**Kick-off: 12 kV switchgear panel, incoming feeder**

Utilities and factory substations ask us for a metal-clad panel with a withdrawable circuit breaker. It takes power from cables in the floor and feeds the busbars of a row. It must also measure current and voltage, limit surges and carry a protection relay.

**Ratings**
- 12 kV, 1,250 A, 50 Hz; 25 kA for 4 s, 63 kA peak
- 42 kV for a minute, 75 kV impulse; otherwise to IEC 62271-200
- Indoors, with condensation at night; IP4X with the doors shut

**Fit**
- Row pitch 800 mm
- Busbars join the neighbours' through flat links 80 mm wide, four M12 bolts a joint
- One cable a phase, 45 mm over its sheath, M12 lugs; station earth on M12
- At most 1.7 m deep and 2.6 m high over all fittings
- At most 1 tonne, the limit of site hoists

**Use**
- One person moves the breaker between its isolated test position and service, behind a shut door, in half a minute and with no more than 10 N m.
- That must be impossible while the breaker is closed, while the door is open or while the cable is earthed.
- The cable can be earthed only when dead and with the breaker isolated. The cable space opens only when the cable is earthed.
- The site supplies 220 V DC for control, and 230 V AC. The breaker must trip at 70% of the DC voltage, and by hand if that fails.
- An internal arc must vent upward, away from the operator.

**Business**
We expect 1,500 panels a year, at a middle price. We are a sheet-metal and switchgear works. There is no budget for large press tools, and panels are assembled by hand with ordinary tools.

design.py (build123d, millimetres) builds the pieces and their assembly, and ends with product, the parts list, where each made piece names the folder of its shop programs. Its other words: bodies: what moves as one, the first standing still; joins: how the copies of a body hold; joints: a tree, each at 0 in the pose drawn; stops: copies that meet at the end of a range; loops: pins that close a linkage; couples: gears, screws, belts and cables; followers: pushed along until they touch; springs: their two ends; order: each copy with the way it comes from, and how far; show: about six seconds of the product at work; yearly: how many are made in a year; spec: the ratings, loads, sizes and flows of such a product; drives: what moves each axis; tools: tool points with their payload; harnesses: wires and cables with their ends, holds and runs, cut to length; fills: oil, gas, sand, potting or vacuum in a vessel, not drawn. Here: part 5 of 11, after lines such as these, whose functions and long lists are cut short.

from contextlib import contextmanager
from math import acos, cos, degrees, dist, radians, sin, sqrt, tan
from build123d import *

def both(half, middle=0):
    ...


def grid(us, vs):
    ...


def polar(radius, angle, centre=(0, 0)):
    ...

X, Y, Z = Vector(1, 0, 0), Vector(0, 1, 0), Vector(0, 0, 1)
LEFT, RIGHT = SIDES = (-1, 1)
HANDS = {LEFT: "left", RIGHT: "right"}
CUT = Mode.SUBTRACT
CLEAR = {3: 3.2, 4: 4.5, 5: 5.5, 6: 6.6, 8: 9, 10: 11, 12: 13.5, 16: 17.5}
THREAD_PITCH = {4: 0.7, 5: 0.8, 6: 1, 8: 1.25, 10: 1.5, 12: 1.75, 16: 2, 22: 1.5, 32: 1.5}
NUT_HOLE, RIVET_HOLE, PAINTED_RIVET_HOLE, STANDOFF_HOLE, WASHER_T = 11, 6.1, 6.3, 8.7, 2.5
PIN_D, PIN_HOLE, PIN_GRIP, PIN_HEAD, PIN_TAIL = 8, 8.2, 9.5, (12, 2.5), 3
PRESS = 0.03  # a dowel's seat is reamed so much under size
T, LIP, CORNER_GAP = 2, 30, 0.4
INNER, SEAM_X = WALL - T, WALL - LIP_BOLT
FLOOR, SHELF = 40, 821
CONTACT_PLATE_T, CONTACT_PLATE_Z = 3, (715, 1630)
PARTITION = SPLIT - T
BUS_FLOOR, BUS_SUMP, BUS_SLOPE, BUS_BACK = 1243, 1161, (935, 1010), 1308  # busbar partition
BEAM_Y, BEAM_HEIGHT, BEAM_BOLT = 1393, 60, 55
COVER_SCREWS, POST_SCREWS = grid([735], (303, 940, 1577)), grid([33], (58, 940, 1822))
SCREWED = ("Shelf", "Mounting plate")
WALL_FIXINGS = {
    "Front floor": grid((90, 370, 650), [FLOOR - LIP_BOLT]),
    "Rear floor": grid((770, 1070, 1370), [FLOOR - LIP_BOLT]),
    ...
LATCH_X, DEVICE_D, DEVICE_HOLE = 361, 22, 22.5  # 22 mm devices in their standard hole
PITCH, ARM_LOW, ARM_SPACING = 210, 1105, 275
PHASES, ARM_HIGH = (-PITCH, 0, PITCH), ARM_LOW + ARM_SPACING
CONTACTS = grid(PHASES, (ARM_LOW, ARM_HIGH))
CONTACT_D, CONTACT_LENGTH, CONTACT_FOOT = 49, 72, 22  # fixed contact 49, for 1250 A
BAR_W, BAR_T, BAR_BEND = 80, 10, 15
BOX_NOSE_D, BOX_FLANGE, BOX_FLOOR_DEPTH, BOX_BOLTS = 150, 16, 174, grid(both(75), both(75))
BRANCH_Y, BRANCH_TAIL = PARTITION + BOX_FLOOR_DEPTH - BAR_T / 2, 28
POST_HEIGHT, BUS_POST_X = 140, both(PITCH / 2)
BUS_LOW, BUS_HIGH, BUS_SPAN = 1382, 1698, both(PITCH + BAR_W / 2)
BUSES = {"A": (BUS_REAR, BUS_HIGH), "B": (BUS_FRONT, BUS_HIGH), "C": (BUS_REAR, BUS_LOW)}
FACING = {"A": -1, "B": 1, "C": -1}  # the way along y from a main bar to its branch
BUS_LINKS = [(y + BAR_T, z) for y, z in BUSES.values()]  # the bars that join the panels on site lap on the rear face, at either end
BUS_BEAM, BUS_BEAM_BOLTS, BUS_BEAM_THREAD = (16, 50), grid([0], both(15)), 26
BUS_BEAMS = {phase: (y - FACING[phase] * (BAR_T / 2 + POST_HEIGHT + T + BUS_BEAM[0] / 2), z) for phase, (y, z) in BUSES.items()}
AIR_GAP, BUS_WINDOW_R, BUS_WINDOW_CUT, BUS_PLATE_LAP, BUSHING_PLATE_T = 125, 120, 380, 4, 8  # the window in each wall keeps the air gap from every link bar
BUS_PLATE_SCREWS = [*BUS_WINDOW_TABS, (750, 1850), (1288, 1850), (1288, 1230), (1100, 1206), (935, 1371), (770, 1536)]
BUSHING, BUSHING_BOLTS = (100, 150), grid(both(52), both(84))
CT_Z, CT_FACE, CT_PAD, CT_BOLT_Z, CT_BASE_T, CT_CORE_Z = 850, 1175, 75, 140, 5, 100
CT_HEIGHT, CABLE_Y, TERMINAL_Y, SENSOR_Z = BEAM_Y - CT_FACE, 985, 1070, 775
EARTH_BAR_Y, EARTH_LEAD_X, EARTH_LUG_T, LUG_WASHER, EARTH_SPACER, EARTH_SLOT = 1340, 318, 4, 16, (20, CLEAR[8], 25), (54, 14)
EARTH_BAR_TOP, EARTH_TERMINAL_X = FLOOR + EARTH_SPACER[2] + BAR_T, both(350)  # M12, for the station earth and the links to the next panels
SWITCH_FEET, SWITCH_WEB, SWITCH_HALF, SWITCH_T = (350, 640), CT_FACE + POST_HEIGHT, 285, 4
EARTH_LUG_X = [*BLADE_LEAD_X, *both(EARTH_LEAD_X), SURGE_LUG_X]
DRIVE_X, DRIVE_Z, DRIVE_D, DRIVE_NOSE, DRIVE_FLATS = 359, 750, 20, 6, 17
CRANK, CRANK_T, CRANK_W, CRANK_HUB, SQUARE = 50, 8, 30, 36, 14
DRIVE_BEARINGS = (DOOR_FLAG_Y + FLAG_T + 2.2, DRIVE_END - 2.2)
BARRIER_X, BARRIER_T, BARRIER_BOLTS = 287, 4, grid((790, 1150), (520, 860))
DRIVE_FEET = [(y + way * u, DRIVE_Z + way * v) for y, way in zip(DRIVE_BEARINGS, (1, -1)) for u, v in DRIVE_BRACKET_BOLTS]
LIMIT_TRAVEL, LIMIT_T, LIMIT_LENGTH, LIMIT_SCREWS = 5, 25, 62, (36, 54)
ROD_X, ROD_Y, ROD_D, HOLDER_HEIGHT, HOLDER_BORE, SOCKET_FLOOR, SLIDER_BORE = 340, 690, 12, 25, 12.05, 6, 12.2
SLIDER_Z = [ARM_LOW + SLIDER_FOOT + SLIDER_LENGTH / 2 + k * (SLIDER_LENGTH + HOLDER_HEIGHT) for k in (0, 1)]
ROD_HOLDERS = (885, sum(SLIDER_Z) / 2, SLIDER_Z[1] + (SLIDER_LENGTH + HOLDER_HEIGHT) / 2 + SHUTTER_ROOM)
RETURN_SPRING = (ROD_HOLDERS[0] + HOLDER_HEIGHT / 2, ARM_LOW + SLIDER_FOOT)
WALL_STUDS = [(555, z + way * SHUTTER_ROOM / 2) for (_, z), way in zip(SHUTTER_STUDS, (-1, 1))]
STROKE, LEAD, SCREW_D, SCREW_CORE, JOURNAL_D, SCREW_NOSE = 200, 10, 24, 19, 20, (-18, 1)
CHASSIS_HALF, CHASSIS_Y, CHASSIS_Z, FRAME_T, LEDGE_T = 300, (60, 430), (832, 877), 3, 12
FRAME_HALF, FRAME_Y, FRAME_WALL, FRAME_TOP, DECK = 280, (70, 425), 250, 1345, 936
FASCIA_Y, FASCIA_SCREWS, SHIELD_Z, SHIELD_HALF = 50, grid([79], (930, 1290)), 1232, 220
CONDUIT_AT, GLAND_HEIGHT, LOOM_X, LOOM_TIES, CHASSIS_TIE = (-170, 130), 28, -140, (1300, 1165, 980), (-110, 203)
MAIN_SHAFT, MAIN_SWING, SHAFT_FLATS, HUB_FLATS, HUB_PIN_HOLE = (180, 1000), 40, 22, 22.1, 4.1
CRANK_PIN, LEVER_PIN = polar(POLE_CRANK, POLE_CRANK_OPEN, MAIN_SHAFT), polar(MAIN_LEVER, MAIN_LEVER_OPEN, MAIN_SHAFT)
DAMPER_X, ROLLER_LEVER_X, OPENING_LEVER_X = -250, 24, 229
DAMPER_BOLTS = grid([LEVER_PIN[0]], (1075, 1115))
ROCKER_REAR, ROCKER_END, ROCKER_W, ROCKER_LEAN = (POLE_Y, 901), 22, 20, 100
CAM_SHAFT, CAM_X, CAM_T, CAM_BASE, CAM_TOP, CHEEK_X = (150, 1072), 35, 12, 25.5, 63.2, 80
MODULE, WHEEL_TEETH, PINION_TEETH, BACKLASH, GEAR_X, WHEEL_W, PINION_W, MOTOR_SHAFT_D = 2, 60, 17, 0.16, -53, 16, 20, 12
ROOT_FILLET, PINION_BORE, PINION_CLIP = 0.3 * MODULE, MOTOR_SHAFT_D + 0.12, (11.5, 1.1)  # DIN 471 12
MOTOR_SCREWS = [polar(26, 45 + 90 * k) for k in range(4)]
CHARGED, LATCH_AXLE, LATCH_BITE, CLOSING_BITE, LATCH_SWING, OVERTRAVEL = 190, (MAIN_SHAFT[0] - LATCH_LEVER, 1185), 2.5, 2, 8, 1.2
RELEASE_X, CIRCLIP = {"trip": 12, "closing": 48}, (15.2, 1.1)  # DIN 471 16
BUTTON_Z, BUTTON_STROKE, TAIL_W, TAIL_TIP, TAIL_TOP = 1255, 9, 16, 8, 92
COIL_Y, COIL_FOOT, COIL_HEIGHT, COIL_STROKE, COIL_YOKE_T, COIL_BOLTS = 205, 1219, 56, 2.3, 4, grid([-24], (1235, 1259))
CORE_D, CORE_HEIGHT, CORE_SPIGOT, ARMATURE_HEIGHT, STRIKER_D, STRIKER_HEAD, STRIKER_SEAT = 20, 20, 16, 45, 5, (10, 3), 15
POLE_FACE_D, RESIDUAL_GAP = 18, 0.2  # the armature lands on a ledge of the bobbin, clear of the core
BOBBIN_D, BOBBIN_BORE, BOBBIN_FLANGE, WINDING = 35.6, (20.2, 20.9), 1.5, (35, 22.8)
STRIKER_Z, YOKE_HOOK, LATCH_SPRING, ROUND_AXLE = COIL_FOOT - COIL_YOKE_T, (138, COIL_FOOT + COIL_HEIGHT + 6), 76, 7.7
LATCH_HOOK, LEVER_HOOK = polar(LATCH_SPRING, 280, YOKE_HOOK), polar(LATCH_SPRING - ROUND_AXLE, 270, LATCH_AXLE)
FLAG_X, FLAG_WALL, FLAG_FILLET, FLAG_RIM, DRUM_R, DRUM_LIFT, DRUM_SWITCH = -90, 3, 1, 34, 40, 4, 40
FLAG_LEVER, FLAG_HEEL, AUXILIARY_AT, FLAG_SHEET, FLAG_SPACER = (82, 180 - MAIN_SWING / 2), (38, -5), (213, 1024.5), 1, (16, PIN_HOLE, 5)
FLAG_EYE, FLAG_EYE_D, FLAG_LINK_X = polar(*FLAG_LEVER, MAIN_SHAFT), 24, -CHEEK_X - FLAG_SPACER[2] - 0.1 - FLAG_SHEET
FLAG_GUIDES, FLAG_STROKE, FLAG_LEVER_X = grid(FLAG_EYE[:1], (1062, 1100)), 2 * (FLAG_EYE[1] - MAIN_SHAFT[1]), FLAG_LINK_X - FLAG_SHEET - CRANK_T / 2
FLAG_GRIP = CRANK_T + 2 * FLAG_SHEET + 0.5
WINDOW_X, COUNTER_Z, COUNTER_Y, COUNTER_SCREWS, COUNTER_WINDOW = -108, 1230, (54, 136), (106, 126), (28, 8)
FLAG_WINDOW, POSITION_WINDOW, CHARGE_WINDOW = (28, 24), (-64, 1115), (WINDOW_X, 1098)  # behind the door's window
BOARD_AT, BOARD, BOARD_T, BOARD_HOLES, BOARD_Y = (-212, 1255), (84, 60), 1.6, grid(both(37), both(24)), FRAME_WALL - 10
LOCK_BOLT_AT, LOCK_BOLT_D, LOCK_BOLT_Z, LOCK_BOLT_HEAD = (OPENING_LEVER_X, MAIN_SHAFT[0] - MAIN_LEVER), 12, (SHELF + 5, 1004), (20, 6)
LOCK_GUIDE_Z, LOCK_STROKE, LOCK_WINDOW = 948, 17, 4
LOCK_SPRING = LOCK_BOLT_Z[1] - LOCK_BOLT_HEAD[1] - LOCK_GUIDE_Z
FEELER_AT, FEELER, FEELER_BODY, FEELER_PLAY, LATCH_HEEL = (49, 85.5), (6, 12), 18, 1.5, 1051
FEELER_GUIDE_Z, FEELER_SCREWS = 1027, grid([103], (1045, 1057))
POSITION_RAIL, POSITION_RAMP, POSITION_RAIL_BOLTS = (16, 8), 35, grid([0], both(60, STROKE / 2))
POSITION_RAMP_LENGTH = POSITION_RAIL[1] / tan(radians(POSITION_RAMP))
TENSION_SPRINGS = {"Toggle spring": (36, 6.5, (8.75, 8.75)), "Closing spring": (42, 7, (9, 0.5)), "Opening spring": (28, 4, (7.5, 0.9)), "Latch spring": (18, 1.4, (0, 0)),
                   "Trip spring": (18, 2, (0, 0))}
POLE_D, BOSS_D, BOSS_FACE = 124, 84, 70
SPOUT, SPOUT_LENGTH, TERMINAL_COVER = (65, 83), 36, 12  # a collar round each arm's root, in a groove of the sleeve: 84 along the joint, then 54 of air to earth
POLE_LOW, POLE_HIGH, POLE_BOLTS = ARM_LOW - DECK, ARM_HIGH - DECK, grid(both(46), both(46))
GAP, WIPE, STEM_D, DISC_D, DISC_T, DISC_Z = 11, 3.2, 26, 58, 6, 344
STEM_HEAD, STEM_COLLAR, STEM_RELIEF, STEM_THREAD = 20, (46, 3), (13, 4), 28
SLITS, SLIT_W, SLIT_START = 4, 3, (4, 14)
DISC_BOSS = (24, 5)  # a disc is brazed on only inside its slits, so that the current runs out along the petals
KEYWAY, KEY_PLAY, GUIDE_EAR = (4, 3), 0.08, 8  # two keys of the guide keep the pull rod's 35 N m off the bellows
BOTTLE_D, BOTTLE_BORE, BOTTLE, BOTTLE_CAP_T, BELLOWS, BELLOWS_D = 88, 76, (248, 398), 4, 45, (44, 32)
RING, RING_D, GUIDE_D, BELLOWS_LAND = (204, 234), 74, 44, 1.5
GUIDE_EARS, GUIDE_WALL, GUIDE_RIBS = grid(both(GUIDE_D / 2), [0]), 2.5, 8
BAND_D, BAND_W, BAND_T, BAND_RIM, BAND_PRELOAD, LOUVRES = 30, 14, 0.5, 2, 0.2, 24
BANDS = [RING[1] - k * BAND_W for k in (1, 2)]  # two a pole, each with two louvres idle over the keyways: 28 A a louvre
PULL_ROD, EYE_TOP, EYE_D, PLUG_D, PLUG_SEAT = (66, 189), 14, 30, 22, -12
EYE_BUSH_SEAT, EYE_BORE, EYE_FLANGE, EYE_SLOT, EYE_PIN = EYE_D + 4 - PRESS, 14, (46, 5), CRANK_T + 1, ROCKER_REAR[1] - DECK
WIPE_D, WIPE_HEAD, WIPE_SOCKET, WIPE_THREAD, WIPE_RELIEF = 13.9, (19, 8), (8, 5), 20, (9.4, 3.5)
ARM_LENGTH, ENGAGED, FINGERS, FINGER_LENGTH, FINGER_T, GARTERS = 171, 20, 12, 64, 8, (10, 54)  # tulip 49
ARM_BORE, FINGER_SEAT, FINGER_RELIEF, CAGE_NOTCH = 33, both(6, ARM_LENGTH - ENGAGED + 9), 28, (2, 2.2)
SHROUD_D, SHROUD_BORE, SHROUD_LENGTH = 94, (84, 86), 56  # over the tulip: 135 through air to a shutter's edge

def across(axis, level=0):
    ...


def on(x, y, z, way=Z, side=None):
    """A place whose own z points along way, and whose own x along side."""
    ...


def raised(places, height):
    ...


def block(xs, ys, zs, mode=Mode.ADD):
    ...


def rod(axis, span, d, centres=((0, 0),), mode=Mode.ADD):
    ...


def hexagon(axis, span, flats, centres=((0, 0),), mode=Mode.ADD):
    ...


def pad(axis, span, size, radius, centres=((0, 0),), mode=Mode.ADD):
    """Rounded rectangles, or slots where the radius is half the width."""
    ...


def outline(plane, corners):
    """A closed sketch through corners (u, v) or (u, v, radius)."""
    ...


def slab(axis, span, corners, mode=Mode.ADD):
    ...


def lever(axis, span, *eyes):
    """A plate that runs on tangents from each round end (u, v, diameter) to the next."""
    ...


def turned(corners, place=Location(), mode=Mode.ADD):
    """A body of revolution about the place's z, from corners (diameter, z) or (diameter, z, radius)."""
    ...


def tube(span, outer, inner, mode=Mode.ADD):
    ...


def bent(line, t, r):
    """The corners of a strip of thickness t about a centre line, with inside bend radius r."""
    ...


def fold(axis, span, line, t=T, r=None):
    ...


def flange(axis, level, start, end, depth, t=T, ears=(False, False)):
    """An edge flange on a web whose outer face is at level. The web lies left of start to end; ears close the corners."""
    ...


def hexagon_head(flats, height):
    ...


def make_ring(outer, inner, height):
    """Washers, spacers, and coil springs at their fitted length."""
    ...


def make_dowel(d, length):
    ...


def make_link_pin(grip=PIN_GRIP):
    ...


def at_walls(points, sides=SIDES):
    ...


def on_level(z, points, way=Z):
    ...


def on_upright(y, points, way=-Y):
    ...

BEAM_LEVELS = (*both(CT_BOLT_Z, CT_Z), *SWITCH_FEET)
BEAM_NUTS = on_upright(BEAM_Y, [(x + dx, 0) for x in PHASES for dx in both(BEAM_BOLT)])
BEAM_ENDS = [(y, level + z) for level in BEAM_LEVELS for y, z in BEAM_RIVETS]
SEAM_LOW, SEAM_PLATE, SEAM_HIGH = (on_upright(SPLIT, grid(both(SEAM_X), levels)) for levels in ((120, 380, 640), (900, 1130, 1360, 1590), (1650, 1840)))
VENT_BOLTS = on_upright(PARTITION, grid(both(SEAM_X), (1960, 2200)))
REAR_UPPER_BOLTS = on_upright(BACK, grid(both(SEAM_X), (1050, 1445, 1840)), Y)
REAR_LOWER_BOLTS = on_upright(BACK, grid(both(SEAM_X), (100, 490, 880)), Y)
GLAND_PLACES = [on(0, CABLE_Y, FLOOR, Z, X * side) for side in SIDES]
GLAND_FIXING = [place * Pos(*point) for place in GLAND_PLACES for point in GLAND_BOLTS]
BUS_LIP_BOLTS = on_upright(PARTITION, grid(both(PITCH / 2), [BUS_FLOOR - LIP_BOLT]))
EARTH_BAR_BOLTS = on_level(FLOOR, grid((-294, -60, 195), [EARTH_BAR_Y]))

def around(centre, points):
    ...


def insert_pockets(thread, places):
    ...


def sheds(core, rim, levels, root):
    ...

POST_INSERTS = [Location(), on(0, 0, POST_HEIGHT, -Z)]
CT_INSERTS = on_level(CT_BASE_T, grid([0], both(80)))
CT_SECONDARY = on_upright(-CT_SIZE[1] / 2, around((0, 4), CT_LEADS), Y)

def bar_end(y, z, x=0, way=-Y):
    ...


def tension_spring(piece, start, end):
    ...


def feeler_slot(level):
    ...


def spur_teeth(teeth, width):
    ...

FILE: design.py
def make_coil_yoke():
    t, coils, swing = COIL_YOKE_T, grid(RELEASE_X.values(), [COIL_Y]), radians(LATCH_SWING)
    low, high, web = COIL_FOOT - t / 2, COIL_FOOT + COIL_HEIGHT + t / 2, FRAME_WALL - FRAME_T - t / 2
    edge = LATCH_AXLE[0] + TAIL_TOP * sin(swing) + TAIL_TIP / 2  # stops the latches
    with BuildPart() as yoke:
        fold(X, (coils[0][0] - 18, coils[1][0] + 18), [(COIL_Y - 20, low), (web, low), (web, high), (edge, high)], t)
        block((COIL_BOLTS[0][0] - 10, 0), both(t / 2, web), (low + 2 * t, high - 2 * t))
        pad(Y, both(t, web), (CLEAR[6], CLEAR[6] + 2), CLEAR[6], COIL_BOLTS, CUT)  # the slots set the latches' bite
        rod(Z, both(t, low), CORE_SPIGOT - PRESS, coils, CUT)
        rod(Z, both(t, high), CORE_D + 0.4, coils, CUT)
        rod(Z, both(t, high), 7, [(u, YOKE_HOOK[0] + 0.5) for x in RELEASE_X.values() for u in both(7.3, x)], CUT)
    return yoke.part


def bobbin_bore():
    """With the print of the mould's core."""
    ledge, mouth = BOBBIN_BORE
    with BuildPart() as bore:
        turned([(0, 0), (POLE_FACE_D + 0.1, 0), (POLE_FACE_D + 0.8, CORE_HEIGHT), (ledge, CORE_HEIGHT), (mouth, COIL_HEIGHT), (mouth, COIL_HEIGHT + 30), (0, COIL_HEIGHT + 30)])
    return bore.part


def make_coil_bobbin():
    cheek = [(WINDING[1], 0), (BOBBIN_D, 0.15), (BOBBIN_D, BOBBIN_FLANGE - 0.15), (WINDING[1], BOBBIN_FLANGE)]
    with BuildPart() as bobbin:
        turned([(0, 0), *cheek, *((d, COIL_HEIGHT - z) for d, z in cheek[::-1]), (0, COIL_HEIGHT)])
        add(bobbin_bore(), mode=CUT)
    return bobbin.part


def make_coil_winding():
    return make_ring(*WINDING, COIL_HEIGHT - 2 * BOBBIN_FLANGE)  # 6500 turns of 0.19 wire, 365 ohm cold: at 154 V about 87 N at 85 C; tripping takes 67 N


def make_coil_core():
    bore, face = STRIKER_D + 0.2, CORE_HEIGHT - RESIDUAL_GAP
    with BuildPart() as core:
        turned([(bore, -COIL_YOKE_T), (CORE_SPIGOT - 1, -COIL_YOKE_T), (CORE_SPIGOT, 0.5 - COIL_YOKE_T), (CORE_SPIGOT, 0), (POLE_FACE_D, 0), (POLE_FACE_D, face), (bore, face)])
    return core.part


def make_coil_armature():
    with BuildPart() as armature:
        rod(Z, (0, ARMATURE_HEIGHT), CORE_D)
        rod(Z, (0, STRIKER_SEAT + 3), STRIKER_D, mode=CUT)
    return armature.part


def make_coil_striker():
    (head, height), d, top = STRIKER_HEAD, STRIKER_D + PRESS, COIL_YOKE_T + CORE_HEIGHT + COIL_STROKE + STRIKER_SEAT
    with BuildPart() as striker:  # non-magnetic
        turned([(0, -height), (head, -height), (head, 0), (d, 0), (d, top - 1), (d - 1, top), (0, top)])
    return striker.part


def make_button_bezel():
    with BuildPart() as bezel:
        turned([(8.2, -24), (DEVICE_D, -24), (DEVICE_D, 0), (30, 0), (30, 16, 2), (24.2, 16), (24.2, 3), (8.2, 3)])
    return bezel.part


def make_button():
    tip, head = FASCIA_Y - LATCH_AXLE[0] + TAIL_W / 2 + 0.1, 3 + BUTTON_STROKE
    with BuildPart() as button:
        turned([(0, tip), (10, tip, 4), (10, -24), (8, -24), (8, head), (24, head), (24, 17, 1), (0, 17)])
    return button.part


def flag_rim(radius, outer_foot=()):
    d = 2 * radius
    turned([(d - 10, 0), *(outer_foot or [(d, 0), (d, FLAG_WALL)]), (d - 0.6, FLAG_RIM), (d - 5.4, FLAG_RIM), (d - 6, FLAG_WALL, FLAG_FILLET), (d - 10, FLAG_WALL)])


def flag_hub(flag, corners, height):
    extrude(outline(Plane.XY, corners), height, taper=1)
    fillet(flag.edges(Select.NEW).filter_by_position(Axis.Z, FLAG_WALL - 0.1, FLAG_WALL + 0.1), FLAG_FILLET)


def make_charge_flag():
    lobe = 180 - (DRUM_SWITCH - CHARGED - 2)
    with BuildPart() as drum:  # its lobe stops the motor once the spring is past dead centre; its own y is the panel's z
        slab(Z, (0, FLAG_WALL), [(0, 0), *(polar(DRUM_R + lift, lobe + turn) for lift, turn in ((-1, -12), (DRUM_LIFT, 0), (DRUM_LIFT, 10), (-1, 28)))])
        rod(Z, (0, FLAG_WALL), 2 * DRUM_R)
        flag_rim(DRUM_R - 3, [(2 * DRUM_R, 0), (2 * DRUM_R, FLAG_WALL), (2 * DRUM_R - 6, FLAG_WALL, FLAG_FILLET)])
        flag_hub(drum, [(*polar(14, 45 + 90 * k), 3) for k in range(4)], CRANK_T)
        block(*[both(SQUARE / 2 + 0.05)] * 2, (0, CRANK_T), CUT)
    return drum.part


def make_flag_lever():
    """Its eye carries the position flag; its heel works the auxiliary switch."""
    plate, eye = both(CRANK_T / 2), polar(*FLAG_LEVER)
    with BuildPart() as arm:
        lever(Z, plate, (*eye, FLAG_EYE_D), *((*polar(r, FLAG_LEVER[1]), d) for r, d in ((68, 12), (40, 18))), (0, 0, 40), (*polar(*FLAG_HEEL), 12))
        hexagon(Z, plate, HUB_FLATS, mode=CUT)
        rod(Z, plate, PIN_HOLE, [eye], CUT)
        rod(Y, both(25), HUB_PIN_HOLE, mode=CUT)
    return arm.part


def make_flag_pin():
    return make_link_pin(FLAG_GRIP)


def make_position_flag():
    """A slide whose folded face shows its lower field behind the fascia while the breaker is open, and its upper one while it is closed.
    The flag lever's eye lifts it by a tab, and the lever's pin pulls it down."""
    (y, z), plate, front = FLAG_EYE, (FLAG_LINK_X, FLAG_LINK_X + FLAG_SHEET), FASCIA_Y + 10
    low, high = POSITION_WINDOW[1] - FLAG_WINDOW[1], POSITION_WINDOW[1] + FLAG_STROKE + FLAG_WINDOW[1] / 2 + 2
    first, last, tab = FLAG_GUIDES[0][1], FLAG_GUIDES[1][1] + FLAG_STROKE, z + FLAG_EYE_D / 2 - FLAG_SHEET
    sway = y - MAIN_SHAFT[0] + FLAG_LEVER[0]
    with BuildPart() as flag:
        slab(X, plate, [(y - 18, z - 9, 5), (y + 10, z - 9, 5), (y + 10, last + 11, 5), (y - 14, last + 11, 3), (front + 12, high), (front, high), (front, low), (front + 12, low), (y - 18, low - 15, 10)])
        flange(X, FLAG_LINK_X, (front, high), (front, low), 40, FLAG_SHEET)
        slab(X, plate, [(y - 9, tab - 2), (y - 7, tab - 2), (y - 7, tab), (y + 2, tab), (y + 2, tab - 2), (y + 4, tab - 2), (y + 4, tab + 11), (y - 9, tab + 11)], CUT)
        flange(X, plate[1], (y + 2, tab), (y - 7, tab), -CRANK_T, FLAG_SHEET)
        pad(X, plate, (PIN_HOLE + sway + 2, PIN_HOLE), PIN_HOLE, [(y - sway / 2, z)], CUT)
        pad(X, plate, (PIN_HOLE, last - first + PIN_HOLE + 4), PIN_HOLE, [(y, (first + last) / 2)], CUT)
    return flag.part


def make_counter():
    with BuildPart() as counter:
        pad(Y, COUNTER_Y, (52, 28), 3, [(-26, 0)])
        rod(X, (-10, 0), 5, grid(COUNTER_SCREWS, [0]), CUT)
    return counter.part


def make_control_board():
    with BuildPart() as board:
        pad(Z, (0, BOARD_T), BOARD, 3)
        rod(Z, (0, BOARD_T), CLEAR[3], BOARD_HOLES, CUT)
    return board.part


def make_lock_bolt():
    (foot, top), (head, height) = LOCK_BOLT_Z, LOCK_BOLT_HEAD
    with BuildPart() as bolt:  # the closed breaker presses it into one of the shelf's two holes
        turned([(0, foot), (LOCK_BOLT_D - 3, foot), (LOCK_BOLT_D, foot + 3), (LOCK_BOLT_D, top - height), (head, top - height), (head, top, 4), (0, top)])
        rod(Y, both(LOCK_BOLT_D), 5 - PRESS, [(0, LOCK_GUIDE_Z - FRAME_T - 2.5)], CUT)
    return bolt.part


def make_lock_guide():
    wall, level = FRAME_HALF - 1.5 * FRAME_T - LOCK_BOLT_AT[0], -FRAME_T / 2
    with BuildPart() as guide:
        fold(Y, both(15), [(-13, level), (wall, level), (wall, 28)], FRAME_T)
        Hole((LOCK_BOLT_D + 0.3) / 2)
    return guide.part


def make_lock_spring():
    return make_ring(17, 14.6, LOCK_SPRING)


def make_feeler():
    (t, width), shoulder = FEELER, FEELER_GUIDE_Z - LOCK_SPRING
    foot, floor = SHELF + FEELER_PLAY + width / 2, CHASSIS_Z[0] + FRAME_T
    half = [(width / 2, foot), (width / 2, floor), (FEELER_BODY / 2, floor), (FEELER_BODY / 2, shoulder), (width / 2, shoulder), (width / 2, LATCH_HEEL - FEELER_PLAY)]
    with BuildPart() as feeler:
        slab(X, both(t / 2), half + [(-y, z) for y, z in half[::-1]])
        rod(X, both(t / 2), width, [(0, foot)])
    return feeler.part


def make_feeler_guide():
    wall, level = CHEEK_X - 1.5 * FRAME_T, FEELER_GUIDE_Z + FRAME_T / 2
    with BuildPart() as guide:
        fold(Y, (FEELER_AT[1] - 13, FEELER_SCREWS[0][0] + 9), [(CAM_X + CAM_T / 2 + 1.5, level), (wall, level), (wall, FEELER_SCREWS[1][1] + 8)], FRAME_T)
        feeler_slot(FEELER_GUIDE_Z)
        rod(X, both(FRAME_T / 2, wall), 5, FEELER_SCREWS, CUT)
    return guide.part


def make_position_rail():
    (width, height), ramp = POSITION_RAIL, POSITION_RAMP_LENGTH
    with BuildPart() as rail:
        slab(X, both(width / 2), [(0, 0), (STROKE, 0), (STROKE - ramp, height), (ramp, height)])
        rod(Z, (0, height), 6, POSITION_RAIL_BOLTS, CUT)
    return rail.part


def make_latch_spring():
    return tension_spring("Latch spring", LATCH_HOOK, YOKE_HOOK)


def make_trip_spring():
    return tension_spring("Trip spring", LATCH_HOOK, YOKE_HOOK)


def flatted_shaft(span, d=MOTOR_SHAFT_D, mode=Mode.ADD):
    with BuildSketch(across(Z, span[0])) as section:
        Circle(d / 2)
        with Locations((0, -1)):
            Rectangle(d, d, mode=Mode.INTERSECT)
    extrude(section.sketch, span[1] - span[0], mode=mode)


def make_charging_pinion():
    with BuildPart() as pinion:
        spur_teeth(PINION_TEETH, PINION_W)
        flatted_shaft(both(PINION_W / 2), PINION_BORE, CUT)
    return pinion.part


def make_motor_case():
    with BuildPart() as case:
        turned([(12.1, 3), (24, 3), (24, 0), (64, 0), (64, -62), (58, -62), (58, -148, 6), (0, -148), (0, -30), (44, -30), (44, -20), (12.1, -20)])
        rod(Z, (-10, 0), 5, MOTOR_SCREWS, CUT)
    return case.part


def make_motor_shaft():
    (shoulder, face), (groove, width) = both(PINION_W / 2, CHEEK_X + GEAR_X), PINION_CLIP
    with BuildPart() as shaft:
        rod(Z, (-29.9, -20.1), 42)  # planet carrier
        rod(Z, (-20.1, shoulder), MOTOR_SHAFT_D)
        flatted_shaft((shoulder, face + 3))
        tube((face, face + width), MOTOR_SHAFT_D, groove, CUT)
    return shaft.part


DAMPER_FOOT = LEVER_PIN[1] + 12


def make_oil_damper():
    wall = FRAME_T - FRAME_HALF - DAMPER_X
    with BuildPart() as damper:
        pad(Z, (12, 82), (42, 38), 6, [(wall + 21, 0)])
        rod(Z, (0, 12), 12)
        rod(X, (wall, wall + 12), 6, [(0, z - DAMPER_FOOT) for _, z in DAMPER_BOLTS], CUT)
    return damper.part


def make_conduit_gland():
    with BuildPart() as gland:
        turned([(0, -12), (32, -12), (32, 3), (38, 3), (38, GLAND_HEIGHT, 3), (0, GLAND_HEIGHT)])
        hexagon(Z, (0, 7), 40)
        Hole(12)
    return gland.part


def make_gland_nut():
    with BuildPart() as nut:
        hexagon_head(40, 6)
        Hole(16)
    return nut.part


# Pole

POLE_INSERTS = on_level(0, POLE_BOLTS)
ROD_INSERTS = [Pos(0, 0, PULL_ROD[0]), on(0, 0, PULL_ROD[1], -Z)]
UPPER_SEAT = POLE_HIGH - 28


def lower_terminal_forging(faced=True):
    top, stock, foot, knee = BOTTLE[0] - BOTTLE_CAP_T, 3, POLE_LOW - 27, BOSS_FACE - 26
    with BuildPart() as forging:
        extrude(outline(Plane.YZ, [(-45, RING[0]), (45, RING[0]), (45, top + stock), (-45, top + stock)]), RING_D, both=True, taper=3)
        rod(Z, (RING[0], top + stock), RING_D, mode=Mode.INTERSECT)
        neck = BOSS_FACE - TERMINAL_COVER  # only the arm's seat comes through the resin
        arm = [(0, RING[0] + 6), (knee, RING[0] + 6, 5), (knee, foot, 8), (BOSS_FACE + stock, foot), (BOSS_FACE + stock, POLE_LOW + 25), (neck, POLE_LOW + 33, 5), (neck, RING[1] + 2, 8), (0, RING[1] + 2)]
        extrude(outline(Plane.YZ, arm), 25, both=True, taper=3)
        fillet(forging.edges(Select.NEW), 3)
        if faced:
            block(both(RING_D), (-RING_D, BOSS_FACE), (foot, top), Mode.INTERSECT)
    return forging.part


def upper_terminal_block(mode=Mode.ADD):
    pad(Y, (-28, BOSS_FACE), (50, 56), 8, [(0, POLE_HIGH)], mode)


def make_lower_terminal(notched=True):
    with BuildPart() as terminal:
        add(lower_terminal_forging())
        rod(Z, RING, STEM_D + 0.5, mode=CUT)
        rod(Z, (RING[1], BOTTLE[0]), GUIDE_D, mode=CUT)
        if notched:
            rod(Z, (RING[1], BOTTLE[0]), GUIDE_EAR, GUIDE_EARS, CUT)
        rod(Z, (BANDS[-1], RING[1]), BAND_D, mode=CUT)
        rod(Y, (BOSS_FACE - 30, BOSS_FACE), 16, [(0, POLE_LOW)], CUT)
    return terminal.part


def make_upper_terminal():
    with BuildPart() as terminal:
        upper_terminal_block()
        rod(Z, (UPPER_SEAT, UPPER_SEAT + 32), 16, mode=CUT)
        rod(Y, (BOSS_FACE - 30, BOSS_FACE), 16, [(0, POLE_HIGH)], CUT)
    return terminal.part


def sealed_interrupter():
    with BuildPart() as bottle:
        turned([(0, BOTTLE[0] - BOTTLE_CAP_T), (BOTTLE_D, BOTTLE[0] - BOTTLE_CAP_T), (BOTTLE_D, BOTTLE[1] + BOTTLE_CAP_T),
                (STEM_D + 2, BOTTLE[1] + BOTTLE_CAP_T), (STEM_D + 2, UPPER_SEAT), (0, UPPER_SEAT)])
    return bottle.part


def spout(play, place=Location(), mode=Mode.ADD):
    inner, outer, tip = SPOUT[0] - 2 * play, SPOUT[1] + 2 * play, SPOUT_LENGTH + play
    turned([(inner, 0), (outer, 0), (outer - 2, tip, 2), (inner + 2, tip, 2)], place, mode)


def make_pole():
    with BuildPart() as pole:
        turned([(0, 0), (POLE_D, 0), (POLE_D - 6, POLE_HIGH - 22, 16), (BOSS_D + 8, POLE_HIGH - 8, 10), (BOSS_D + 6, POLE_HIGH + 46, 30), (0, POLE_HIGH + 46)])
        pad(Z, (0, 20), (POLE_D + 4, POLE_D + 4), 18)
        for z in range(38, 100, 18):
            pad(Z, (z, z + 6), (POLE_D + 4, POLE_D + 16), 40, [(0, 6)])
        rod(Y, (0, BOSS_FACE), BOSS_D, [(0, POLE_HIGH)])
        pad(Y, (0, BOSS_FACE), (BOSS_D, 124), 36, [(0, POLE_LOW + 20)])
        for z in (POLE_LOW, POLE_HIGH):
            spout(0, on(0, BOSS_FACE, z, Y))
        turned([(0, 0), (86, 0), (RING_D + 4, RING[0] + 3, 1.5), (0, RING[0] + 3)], mode=CUT)
        add(sealed_interrupter(), mode=CUT)
        add(lower_terminal_forging(), mode=CUT)
        upper_terminal_block(CUT)
        insert_pockets(8, POLE_INSERTS)
    return pole.part


def make_interrupter_envelope():
    bore, middle = BOTTLE_BORE, sum(BOTTLE) / 2
    with BuildPart() as envelope:
        turned([(bore, BOTTLE[0]), (BOTTLE_D, BOTTLE[0]), (BOTTLE_D, BOTTLE[1]), (bore, BOTTLE[1]), (bore, middle + 6), (70, middle + 3), (70, middle - 3), (bore, middle - 6)])
    return envelope.part


def make_interrupter_cap():
    return make_ring(BOTTLE_D, STEM_D + 2, BOTTLE_CAP_T)


def make_bellows_flange():
    return make_ring(BOTTLE_D, BELLOWS_D[0] - 2 * BELLOWS_LAND, BOTTLE_CAP_T)  # the bellows' end ring is brazed on the land round its bore


def make_vapour_shield():
    return make_ring(70, 68, 88)


def make_bellows():
    return make_ring(*BELLOWS_D, BELLOWS)


def make_contact_disc():
    with BuildPart() as disc:
        turned([(0, 0), (DISC_D, 0), (DISC_D, DISC_T, 3), (0, DISC_T)])
        with BuildSketch() as slits:  # their field drives the arc round the rim
            with PolarLocations(0, SLITS), Locations((SLIT_START[0] + DISC_D / 4, SLIT_START[1])):
                SlotCenterToCenter(DISC_D / 2, SLIT_W)
        extrude(slits.sketch, DISC_T, mode=CUT)
    return disc.part


def make_fixed_stem():
    face, (neck, relief), (boss, rise) = DISC_Z + DISC_T, STEM_RELIEF, DISC_BOSS
    with BuildPart() as stem:
        turned([(0, face), (boss, face), (boss, face + rise), (DISC_D, face + rise, 2), (DISC_D, face + STEM_HEAD, 4), (STEM_D + 2, face + STEM_HEAD), (STEM_D + 2, UPPER_SEAT),
                (neck, UPPER_SEAT), (neck, UPPER_SEAT + relief), (16, UPPER_SEAT + relief), (16, UPPER_SEAT + 20.5), (13, UPPER_SEAT + 22), (0, UPPER_SEAT + 22)])
    return stem.part


def make_moving_stem(keyed=True):
    face, collar, (rim, height), (boss, rise), (width, depth) = DISC_Z - GAP - DISC_T, BOTTLE[0] + BELLOWS, STEM_COLLAR, DISC_BOSS, KEYWAY
    with BuildPart() as stem:
        turned([(12, PULL_ROD[1]), (STEM_D, PULL_ROD[1]), (STEM_D, collar), (rim, collar), (rim, collar + height), (STEM_D, collar + height), (STEM_D, face - STEM_HEAD),
                (DISC_D, face - STEM_HEAD, 4), (DISC_D, face - rise, 2), (boss, face - rise), (boss, face), (0, face), (0, PULL_ROD[1] + STEM_THREAD), (12, PULL_ROD[1] + STEM_THREAD)])
        if keyed:
            for side in SIDES:
                pad(X, (side * (STEM_D / 2 - depth), side * STEM_D), (width, 2 * (BOTTLE[0] - PULL_ROD[1])), width, [(0, PULL_ROD[1])], CUT)
    return stem.part


def make_stem_guide():
    """Its ears sit in the lower terminal. Cored out between ribs; a rib ties each key to its ear."""
    height, (width, depth), wall, draft = BOTTLE[0] - BOTTLE_CAP_T - RING[1], KEYWAY, GUIDE_WALL, 0.6
    outer, bore, ear, lean = GUIDE_D - 0.1, STEM_D + 0.2, GUIDE_EAR - 0.1, 2 * height * tan(radians(draft))
    with BuildPart() as guide:
        turned([(bore, 0), (outer, 0), (outer - lean, height), (outer - 2 * wall, height), (outer - 2 * wall - lean, wall),
                (bore + 2 * wall + lean, wall), (bore + 2 * wall, height), (bore + lean, height)])
        with BuildSketch() as ribs:
            with PolarLocations((outer + bore) / 4, GUIDE_RIBS):
                Rectangle((outer - bore) / 2 - wall, 0.75 * wall)
        extrude(ribs.sketch, height, taper=draft)
        with BuildSketch() as keys:
            with PolarLocations(STEM_D / 2 - depth + 0.3, 2):
                Rectangle(depth + 1, width - KEY_PLAY, align=(Align.MIN, Align.CENTER))
        extrude(keys.sketch, height, taper=draft)
        for at in GUIDE_EARS:
            turned([(0, 0), (ear, 0), (ear - lean, height), (0, height)], Pos(*at))
            turned([(0, wall), (ear / 2 - lean, wall), (ear / 2, height), (0, height)], Pos(*at), CUT)
    return guide.part


def make_contact_band():
    rim, crown, (low, high) = (BAND_D - BAND_T) / 2, (STEM_D + BAND_T) / 2 - BAND_PRELOAD, both(BAND_W / 2 - BAND_RIM, BAND_W / 2)
    line = [(rim, 0), (rim, low), *grid([crown], both(1, BAND_W / 2)), (rim, high), (rim, BAND_W)]
    with BuildPart() as band:  # its rims lie in the terminal's bore; the louvres are bowed further than the stem lets them
        turned([(2 * radius, *rest) for radius, *rest in bent(line, BAND_T, 2)])
        with Locations((0, 0, BAND_W / 2)), PolarLocations(rim, LOUVRES):
            Box(6, 0.6, high - low, mode=CUT)
    return band.part


def make_pull_rod():
    with BuildPart() as pull_rod:
        turned([(0, PULL_ROD[0]), (48, PULL_ROD[0]), (48, PULL_ROD[0] + 14), *sheds(36, 64, range(PULL_ROD[0] + 30, PULL_ROD[1] - 15, 19), 9), (36, PULL_ROD[1], 3), (0, PULL_ROD[1])])
        insert_pockets(12, ROD_INSERTS)
    return pull_rod.part


def make_contact_spring():
    return make_ring(44, 28, PULL_ROD[0] - EYE_TOP)


def make_drive_eye():
    pin, (rim, height) = EYE_PIN, EYE_FLANGE
    with BuildPart() as eye:
        turned([(EYE_BORE, EYE_TOP), (rim, EYE_TOP), (rim, EYE_TOP - height), (EYE_D, EYE_TOP - height), (EYE_D, pin - 12), (PLUG_D, pin - 12), (PLUG_D, PLUG_SEAT), (20, PLUG_SEAT), (20, 0), (EYE_BORE, 0)])
        block(both(EYE_SLOT / 2), both(EYE_D), (pin - 12, pin + ROCKER_END / 2), CUT)
        rod(X, both(EYE_D), PIN_D - PRESS, [(0, pin)], CUT)
    return eye.part


def make_thrust_plug():
    return make_dowel(PLUG_D + 0.04, DECK + PLUG_SEAT - ROCKER_REAR[1] - ROCKER_END / 2)


def make_wipe_bolt():
    (d, head), (flats, depth), (neck, relief), shoulder = WIPE_HEAD, WIPE_SOCKET, WIPE_RELIEF, PULL_ROD[0]
    with BuildPart() as bolt:
        turned([(0, 0), (WIPE_D, 0), (WIPE_D, shoulder), (neck, shoulder), (neck, shoulder + relief), (12, shoulder + relief), (12, shoulder + WIPE_THREAD), (0, shoulder + WIPE_THREAD)])
        rod(Z, (-head, 0), d)
        hexagon(Z, (-head, depth - head), flats, mode=CUT)
    return bolt.part


def make_contact_arm():
    near, far = FINGER_SEAT
    with BuildPart() as arm:
        turned([(CLEAR[16], 0), (CONTACT_D, 0), (CONTACT_D, near), (CONTACT_D - 2, near), (CONTACT_D - 2, far), (CONTACT_D, far), (CONTACT_D, ARM_LENGTH),
                (ARM_BORE, ARM_LENGTH), (ARM_BORE, CONTACT_FOOT), (CLEAR[16], CONTACT_FOOT)])
    return arm.part


def make_arm_sleeve():
    heel = ARM_LENGTH - ENGAGED
    shroud = [(SHROUD_D, heel - 9, 6), (SHROUD_D, heel + SHROUD_LENGTH, 1.5), (SHROUD_BORE[1], heel + SHROUD_LENGTH, 1.5), (SHROUD_BORE[0], heel - 3, 3)]
    with BuildPart() as sleeve:
        turned([(CONTACT_D + 0.2, 0), (SHROUD_D, 0, 1.5), (SHROUD_D, SPOUT_LENGTH + 8, 6), (66, SPOUT_LENGTH + 12, 3), (64, heel - 16, 4), *shroud, (CONTACT_D + 0.2, heel - 3)])
        spout(0.5, mode=CUT)
    return sleeve.part


def make_tulip_finger(notched=True):
    touch, relief, back, seat = CONTACT_D / 2, FINGER_RELIEF, 37, 35
    seats = [corner for z in GARTERS[::-1] for corner in ((back, z + 2.9), (seat, z + 0.9), (seat, z - 0.9), (back, z - 2.9))]
    with BuildPart() as finger:  # its heel rocks in the arm's groove, and the garter springs press its tip on the fixed contact
        slab(Y, both(FINGER_T / 2), [(relief, 0), (touch - 1, 4), (touch - 1, 14), (relief, 18), (relief, FINGER_LENGTH - 21), (touch, FINGER_LENGTH - 16), (touch, FINGER_LENGTH - 7),
                                     (relief + 1, FINGER_LENGTH), (back, FINGER_LENGTH, 3), *seats, (back, 0, 3)])
        if notched:
            block((0, relief + CAGE_NOTCH[0]), both(FINGER_T), (ENGAGED, ENGAGED + CAGE_NOTCH[1]), CUT)
    return finger.part


def make_tulip_cage():
    with BuildPart() as cage:
        slab(Z, (0, T), [polar(37, 360 * k / FINGERS) for k in range(FINGERS)])
        Hole(ARM_BORE / 2)
        with Locations((0, 0, T / 2)), PolarLocations(FINGER_RELIEF + CAGE_NOTCH[0] + 4.7, FINGERS):
            Box(10, FINGER_T + 0.2, T, mode=CUT)
    return cage.part


def make_garter_spring():
    with BuildPart() as spring:
        Torus(37.72, 2.5)
    return spring.part


# The build, in order. Each fit places copies of a piece and records their step, body and join.
# On truck and earthing switch, threads without a spring washer get thread locker, and all that slides gets grease

PLACES, BODIES, JOINS, ORDER = {}, {"cabinet": []}, [], []
BENCHES = [(ORDER, "cabinet")]


def approach(way, travel, then=()):
    if isinstance(way, str):
        return {"in_place": way}
    return {"path": way} if isinstance(way, list) else {"path": [Vector(way) * travel, *then]} if then else {"from": way, "travel": travel}


def fit(piece, places=Location(), way=1, travel=30, body=None, join=None, together=False, then=(), **more):
    """way: a direction, a list of moves, a word for what is formed in place, or 1 or -1 along each copy's own z.
    then: further moves outward. together: in the step before."""
    steps, carrier = BENCHES[-1]
    names, by_way = [], {}
    for place in places if isinstance(places, list) else [places]:
        PLACES.setdefault(piece, []).append(place)
        names.append(f"{piece}-{len(PLACES[piece])}")
        own = tuple(round(v, 6) for v in Plane(place).z_dir * way) if isinstance(way, int) else None
        by_way.setdefault(own, []).append(names[-1])
    if together:
        steps[-1]["put"] += names
    else:
        steps += [{"put": put, **approach(own or way, travel, then), **more} for own, put in by_way.items()]
    BODIES.setdefault(body or carrier, []).extend(names)
    if join:
        hosts, kind = join
        JOINS.extend([name, hosts[k * len(hosts) // len(names)], kind] for k, name in enumerate(names))
    return names


@contextmanager
def built_aside(name, way, travel=300, body=None, **more):
    BENCHES.append(([], body or BENCHES[-1][1]))
    yield
    steps, _ = BENCHES.pop()
    BENCHES[-1][0].extend([{"group": name, "steps": steps}, {"put": [f"@{name}"], **approach(way, travel), **more}])


def fit_sheet(piece, nuts, way, travel=300, place=Location()):
    """A sheet that gets its rivet nuts on the bench."""
    with built_aside(f"{piece.lower()} {len(PLACES.get(piece, [])) + 1}", way, travel):
        sheet = fit(piece, place)
        fit("Rivet nut M8", [place * nut for nut in nuts], -1, 15, join=(sheet, "crimp"))
    return sheet


def fit_pin(place, body=None, piece="Link pin", grip=PIN_GRIP, then=()):
    pin = fit(piece, place, 1, grip + 4, body, then=then)
    fit("E-clip 6", raised([place], -grip - 0.72), -Plane(place).x_dir, 12, body)
    return pin


def fit_seated(piece, foot, head, bodies, way, travel=30):
    """A compression spring between its two seats."""
    spring = fit(piece, on(*foot, (head - foot).normalized()), way, travel)
    SPRINGS.append({"copy": spring[0], "from": [bodies[0], foot], "to": [bodies[1], head]})


def copies(piece, shape):
    return [place * shape for place in PLACES[piece]]


def made(folder, material, finish, **more):
    return {"folder": folder, "material": material, "finish": finish, **more}


def bought(name, material, finish, grams, *threads, **more):
    return {"bought": name, "material": material, "finish": finish, "grams": grams, **({"threads": list(threads)} if threads else {}), **more}


def male(d, start, end):
    return {"male": True, "d": d, "pitch": THREAD_PITCH[d], "from": start, "to": end}


def female(d, start, end):
    return {**male(d, start, end), "male": False}


def washer_bolt(d, length, grams):
    return bought(f"hexagon bolt M{d} x {length} 8.8 with captive conical spring washer", "bolt steel 23MnB4", ZINC, grams, male(d, [0, 0, 0], [0, 0, WASHER_T - length]))


def hinge(name, carrier, at, axis, swing=None, **more):
    return {"name": name, "type": "hinge", "on": carrier, "moves": name, "at": at, "axis": axis, **({"range": swing} if swing else {}), **more}


def slide(name, carrier, at, axis, stroke, **more):
    return {**hinge(name, carrier, at, axis, stroke, **more), "type": "slide"}


def follower(joint, *between):
    return {"joint": joint, "between": between, "toward": -1}


def stop(joint, at, *between):
    return {"joint": joint, "at": at, "between": between}


COATED, SHEET, MILD, BRIGHT, SHAFTING, ALLOY = "galvanised steel DX51D", "steel DC01", "mild steel S235", "free-cutting steel 11SMnPb30", "steel C45", "alloy steel 42CrMo4"
STRUCTURAL = "structural steel S355"
STAINLESS, COPPER, EPOXY, ALUMINIUM, LIGHT_SHEET, ACETAL = "stainless steel 304", "copper ETP", "cast epoxy", "aluminium 6061-T6", "aluminium 5052-H32", "acetal (POM)"
ZINC, IVORY, CRIMSON, BLACK, RESIN = "zinc steel", "#f1eee8 paint", "#b3304a paint", "#23262d paint", "#8c2a1c plastic"
PHASE_COATS = {"A": "#e2b823 plastic", "B": "#2f9a5b plastic", "C": "#c0281e plastic"}
JOINTS, STOPS, LOOPS, COUPLES, FOLLOWERS, SWITCHING, SPRINGS, SWITCH_TERMINALS = [], [], [], [], [], [], [], {}


def of_side(places, side):
    return [place for place in places if place.position.X * side > 0]

def fit_walls(side, hand):
    for wall, nuts, screws, length in ((f"Rear wall {hand}", SEAM_PLATE + SEAM_HIGH + REAR_UPPER_BOLTS + REAR_LOWER_BOLTS, COVER_SCREWS, 12), (f"Front wall {hand}", [], POST_SCREWS, 6)):
        with built_aside(wall.lower(), X * side):
            sheet = fit(wall)
            fit("Rivet nut M8", of_side(nuts, side), -1, 15, join=(sheet, "crimp"))
            fit(f"Standoff M6x{length}", at_walls(screws, [side]), -1, 15, join=(sheet, "press"))
            if wall == "Front wall left":
                studs = [on(-INNER, y, z, X) for y, z in WALL_STUDS]
                fit("Flush stud", raised(studs, -T), -1, join=(sheet, "press"))
                fit("Nut M5", studs)


# Shell
fit_walls(LEFT, "left")
for member in ("Rear floor", "Front floor", "Instrument floor", "Instrument back", "Instrument ceiling", "Shelf", "Busbar partition"):
    fit(member, way=X, travel=800)
for level in BEAM_LEVELS:
    fit_sheet("Cross beam", [BEAM_NUTS[0], BEAM_NUTS[-1]] if level in SWITCH_FEET else BEAM_NUTS, X, 800, Pos(0, 0, level))
fit("Contact plate", way=X, travel=800)
fit_walls(RIGHT, "right")
fit("Sheet screw", raised(at_walls(WALL_FIXINGS["Shelf"]), T) + raised(BUS_LIP_BOLTS, CONTACT_PLATE_T))
fit("Rivet 6", raised(at_walls([point for member, points in WALL_FIXINGS.items() if member in PLACES and member not in SCREWED for point in points] + BEAM_ENDS) + SEAM_LOW, T))
fit("Bolt M8x20", raised(SEAM_PLATE, T + CONTACT_PLATE_T))

# Shutter guides
SHUTTER_ROLLERS = {}
for side, hand in HANDS.items():
    with built_aside(f"{hand} shutter guide", [-Y * 100, Z * 1500]):
        low, middle, high = (Vector(side * ROD_X, ROD_Y, z) for z in ROD_HOLDERS)
        fit("Rod socket", Pos(low))
        fit("Guide rod", Pos(low + Z * (SOCKET_FLOOR - HOLDER_HEIGHT / 2)))
        fit_seated("Shutter spring", *(Vector(side * ROD_X, ROD_Y, seat) for seat in RETURN_SPRING), ("cabinet", "lower shutter"), Z, 740)
        for z, body, holder, place in zip(SLIDER_Z, ("lower shutter", "upper shutter"), ("Rod holder", "Rod socket"), (Pos(middle), on(*high, -Z, -X))):
            fit("Shutter slider", on(side * ROD_X, ROD_Y, z, Z * side, X * side), Z, 740, body)
            fit(holder, place, Z, 740)
for z in ROD_HOLDERS:
    fit("Bolt M6x10", on_upright(PARTITION, grid(both(ROD_X), [z]), Y), then=[-Z * 100] if z < BUS_FLOOR else [])


def fit_cast(piece, place, *inserts, others=()):
    """Resin that is cast round threaded inserts (thread, places) and other pieces."""
    inside = [name for thread, places in inserts for name in fit(f"Insert M{thread}", [place * spot for spot in places], -1)] + list(others)
    resin = fit(piece, place, travel=500)
    JOINS.extend([resin[0], name, "overmould"] for name in inside)
    return resin


def fit_bar_bolts(places, length, grip=None, then=()):
    """M12 bolts on spring washers; with a grip, nuts on the far side."""
    fit(f"Washer bolt M12x{length}", places, travel=length, then=then)
    if grip:
        fit("Washer nut M12", [place * on(0, 0, -grip, -Z) for place in places], then=then)


def fit_post(place, way):
    with built_aside(f"post insulator {len(PLACES.get('Post insulator', [])) + 1}", way):
        fit_cast("Post insulator", place, (12, POST_INSERTS))


def about_x(x, centre, angle, way=X):
    """A place on a cross shaft, its own x turned by angle from +y toward +z."""
    return on(x, *centre, way, Vector(0, *polar(1, angle)))


def fit_crank(piece, place, body, travel=20):
    crank = fit(piece, place, 1, travel, body)
    fit("Washer bolt M8x20", raised([place], CRANK_T), 1, travel, body)
    return crank


def fit_hooked(piece, x, start, end, bodies, reaches=None, side=None):
    """side: a direction in the plane of the hooks, if they don't go round pins along x."""
    way, (before, beyond) = (Vector(0, *end) - Vector(0, *start)).normalized(), reaches or TENSION_SPRINGS[piece][2]
    first, last = Vector(x, *start) - way * before, Vector(x, *end) + way * beyond
    spring = fit(piece, on(*first, way, side or way.cross(X)), -Y, body=bodies[1])
    SPRINGS.append({"copy": spring[0], "from": [bodies[0], first], "to": [bodies[1], last]})


def fit_limit_switch(name, place, plate, carrier, striker, pressed=0):
    """A plunger switch, bolted to a plate of that thickness."""
    SWITCH_TERMINALS[name] = *fit("Limit switch", place), "ferrule", (place * Pos(LIMIT_LENGTH - 24, 0, LIMIT_T)).position, Plane(place).z_dir
    plunger = fit("Limit plunger", place * Pos(pressed, 0, 0), body=name, together=True)
    fit("Bolt M5x12", [place * on(x, 0, -plate, -Z) for x in LIMIT_SCREWS], travel=14)
    JOINTS.append(slide(name, carrier, (place * Pos(17, 0, LIMIT_T / 2)).position, Plane(place).x_dir, [-pressed, LIMIT_TRAVEL - pressed]))
    SWITCHING.append(follower(name, plunger[0], striker))


# Contact boxes and busbars
for x, z in CONTACTS:
    place = on(x, PARTITION, z, Y, X if z == ARM_LOW else -X)
    with built_aside(f"contact box {CONTACTS.index((x, z)) + 1}", [Y * 40, Z * 700] if z == ARM_HIGH else [Y * 30, -Z * 620, Y * 800]):
        fit_cast("Contact box", place, (16, [Pos(0, 0, BOX_FLOOR_DEPTH)]))
for z, way in ((ARM_LOW, -Z * 300), (ARM_HIGH, Z * 300)):
    fit("Long sheet screw", on_upright(PARTITION + BOX_FLANGE, [point for x in PHASES for point in around((x, z), BOX_BOLTS)], Y), travel=220, then=[way])
with built_aside("bushings", [X * 40, Z * 800]):
    fit("Bushing plate")
    fit("Busbar bushing", [on(BUSHING_PLATE_T - INNER, *bus, X) for bus in BUS_LINKS])
    fit("Long nylon bolt", [on(BUSHING_PLATE_T + 16 - INNER, *point, X) for bus in BUS_LINKS for point in around(bus, BUSHING_BOLTS)])
fit("Sheet screw", [on(BUSHING_PLATE_T - INNER, *point, X) for point in BUS_PLATE_SCREWS], travel=130, then=[Z * 1200])
for phase, x in zip(BUSES, PHASES):
    fit(f"Branch {phase}", Pos(x, 0, 0), Z, 700)
fit("Upper partition", way=Z, travel=700)
fit("Bolt M8x16", raised(SEAM_HIGH, 2 * T))
for phase, centre in BUS_BEAMS.items():
    fit("Busbar beam", Pos(0, *centre), [-Y * FACING[phase] * 40, Z * 1000])
    fit("Bolt M8x20", raised(at_walls(around(centre, BUS_BEAM_BOLTS)), T))
fit("Sheet screw", raised(VENT_BOLTS, T))
for (phase, (y, z)), x in reversed(list(zip(BUSES.items(), PHASES))):
    way = Y * FACING[phase]
    feet = on_upright(y - way.Y * (POST_HEIGHT + BAR_T / 2), grid(BUS_POST_X, [z]), way)
    for foot in feet:
        fit_post(foot, [Z * 700])
    fit_bar_bolts([foot * on(0, 0, -T - BUS_BEAM[0], -Z) for foot in feet], 40)
    fit(f"Main bar {phase}", Pos(0, y, z), X, 700)
    fit_bar_bolts(raised(feet, POST_HEIGHT + BAR_T), 30)
    fit_bar_bolts(bar_end(y - way.Y * BAR_T / 2, z, x, -way), 40, 2 * BAR_T, [X * 80] if z == BUS_LOW else [])
fit("Blanking plate", way=X)
fit("Sheet screw", raised(at_walls(BUS_PLATE_SCREWS, [RIGHT]), 2 * T))

# Cable compartment
fit("Earth bar spacer", EARTH_BAR_BOLTS)
with built_aside("earth bar", [Z * 60, Y * 20, Z * 1900]):
    fit("Earth bar", Pos(0, EARTH_BAR_Y, EARTH_BAR_TOP - BAR_T))
    fit_bar_bolts(on_level(EARTH_BAR_TOP, grid(EARTH_TERMINAL_X, [EARTH_BAR_Y])), 35, BAR_T)
fit("Earth bar screw", raised(EARTH_BAR_BOLTS, EARTH_BAR_TOP - FLOOR), travel=50)
fit("Lug bolt M8x20", on_level(EARTH_BAR_TOP + EARTH_LUG_T, grid(EARTH_LUG_X, [EARTH_BAR_Y])))
with built_aside("cable entry", [Z * 60, -Y * 1200]):
    fit("Gland plate", GLAND_PLACES[0])
    fit("Cable grommet", on_level(FLOOR, grid(PHASES, [CABLE_Y])), Y, 60)
    fit("Gland plate", GLAND_PLACES[1], Y, 60)
fit("Sheet screw", raised(GLAND_FIXING[:2], T))
for phase, x in zip(BUSES, PHASES):
    place = on(x, BEAM_Y, CT_Z, -Y)
    with built_aside(f"current transformer {phase}", [-Y * 20, -Z * 400, -Y * 1400]):
        inside = fit("CT primary", place) + fit("CT core", place, "wound")
        inside += fit("CT winding", place, "wound", join=(inside[1:], "glue"))  # wound tight on the taped core and held by the casting resin
        fit_cast("CT body", place, (8, CT_INSERTS), (6, CT_SECONDARY), others=inside)
        fit("Bolt M6x10", [place * spot * on(0, 0, 0, -Z) for spot in CT_SECONDARY])
        fit("CT base", place, -1)
        fit("Bolt M8x16", [place * spot * on(0, 0, -CT_BASE_T, -Z) for spot in CT_INSERTS])
    for side in SIDES:
        fit("Bolt M8x16", on_upright(BEAM_Y - CT_BASE_T, grid(both(BEAM_BOLT, x), [CT_Z + side * CT_BOLT_Z])), then=[Z * side * 150])
fit("Lower branch", [Pos(x, 0, 0) for x in PHASES], [-Z * 620, -Y * 1300])
fit("Fixed contact", on_upright(BRANCH_Y - BAR_T / 2, CONTACTS), travel=900)
fit("Contact washer", on_upright(BRANCH_Y - BAR_T / 2 - CONTACT_FOOT, CONTACTS), travel=900)
fit("Cap screw M16x55", on_upright(BRANCH_Y - BAR_T / 2 - CONTACT_FOOT - WASHER_T, CONTACTS), travel=950)

for y, way in zip(DRIVE_BEARINGS, (Z, -Z)):
    with built_aside(f"drive bearing {DRIVE_BEARINGS.index(y) + 1}", [-X * 30, -Z * 250]):
        place = on(DRIVE_X, y, DRIVE_Z, way)
        fit("Bush 20", place * on(0, 0, 0, -Y), join=(fit("Drive bracket", place), "press"))
fit("Bolt M6x10", raised(at_walls(DRIVE_FEET, [RIGHT]), T))
with built_aside("phase barrier", [-Z * 215, -X * 35, -Y * 1400]):
    fit("Phase barrier", Pos(BARRIER_X, 0, 0))
    fit("Barrier pillar", [on(BARRIER_X + BARRIER_T, y, z, X) for y, z in BARRIER_BOLTS])
    fit("Nylon bolt", [on(BARRIER_X, y, z, -X) for y, z in BARRIER_BOLTS[1::2]])
fit("Bolt M8x16", raised(at_walls(BARRIER_BOLTS, [RIGHT]), T))
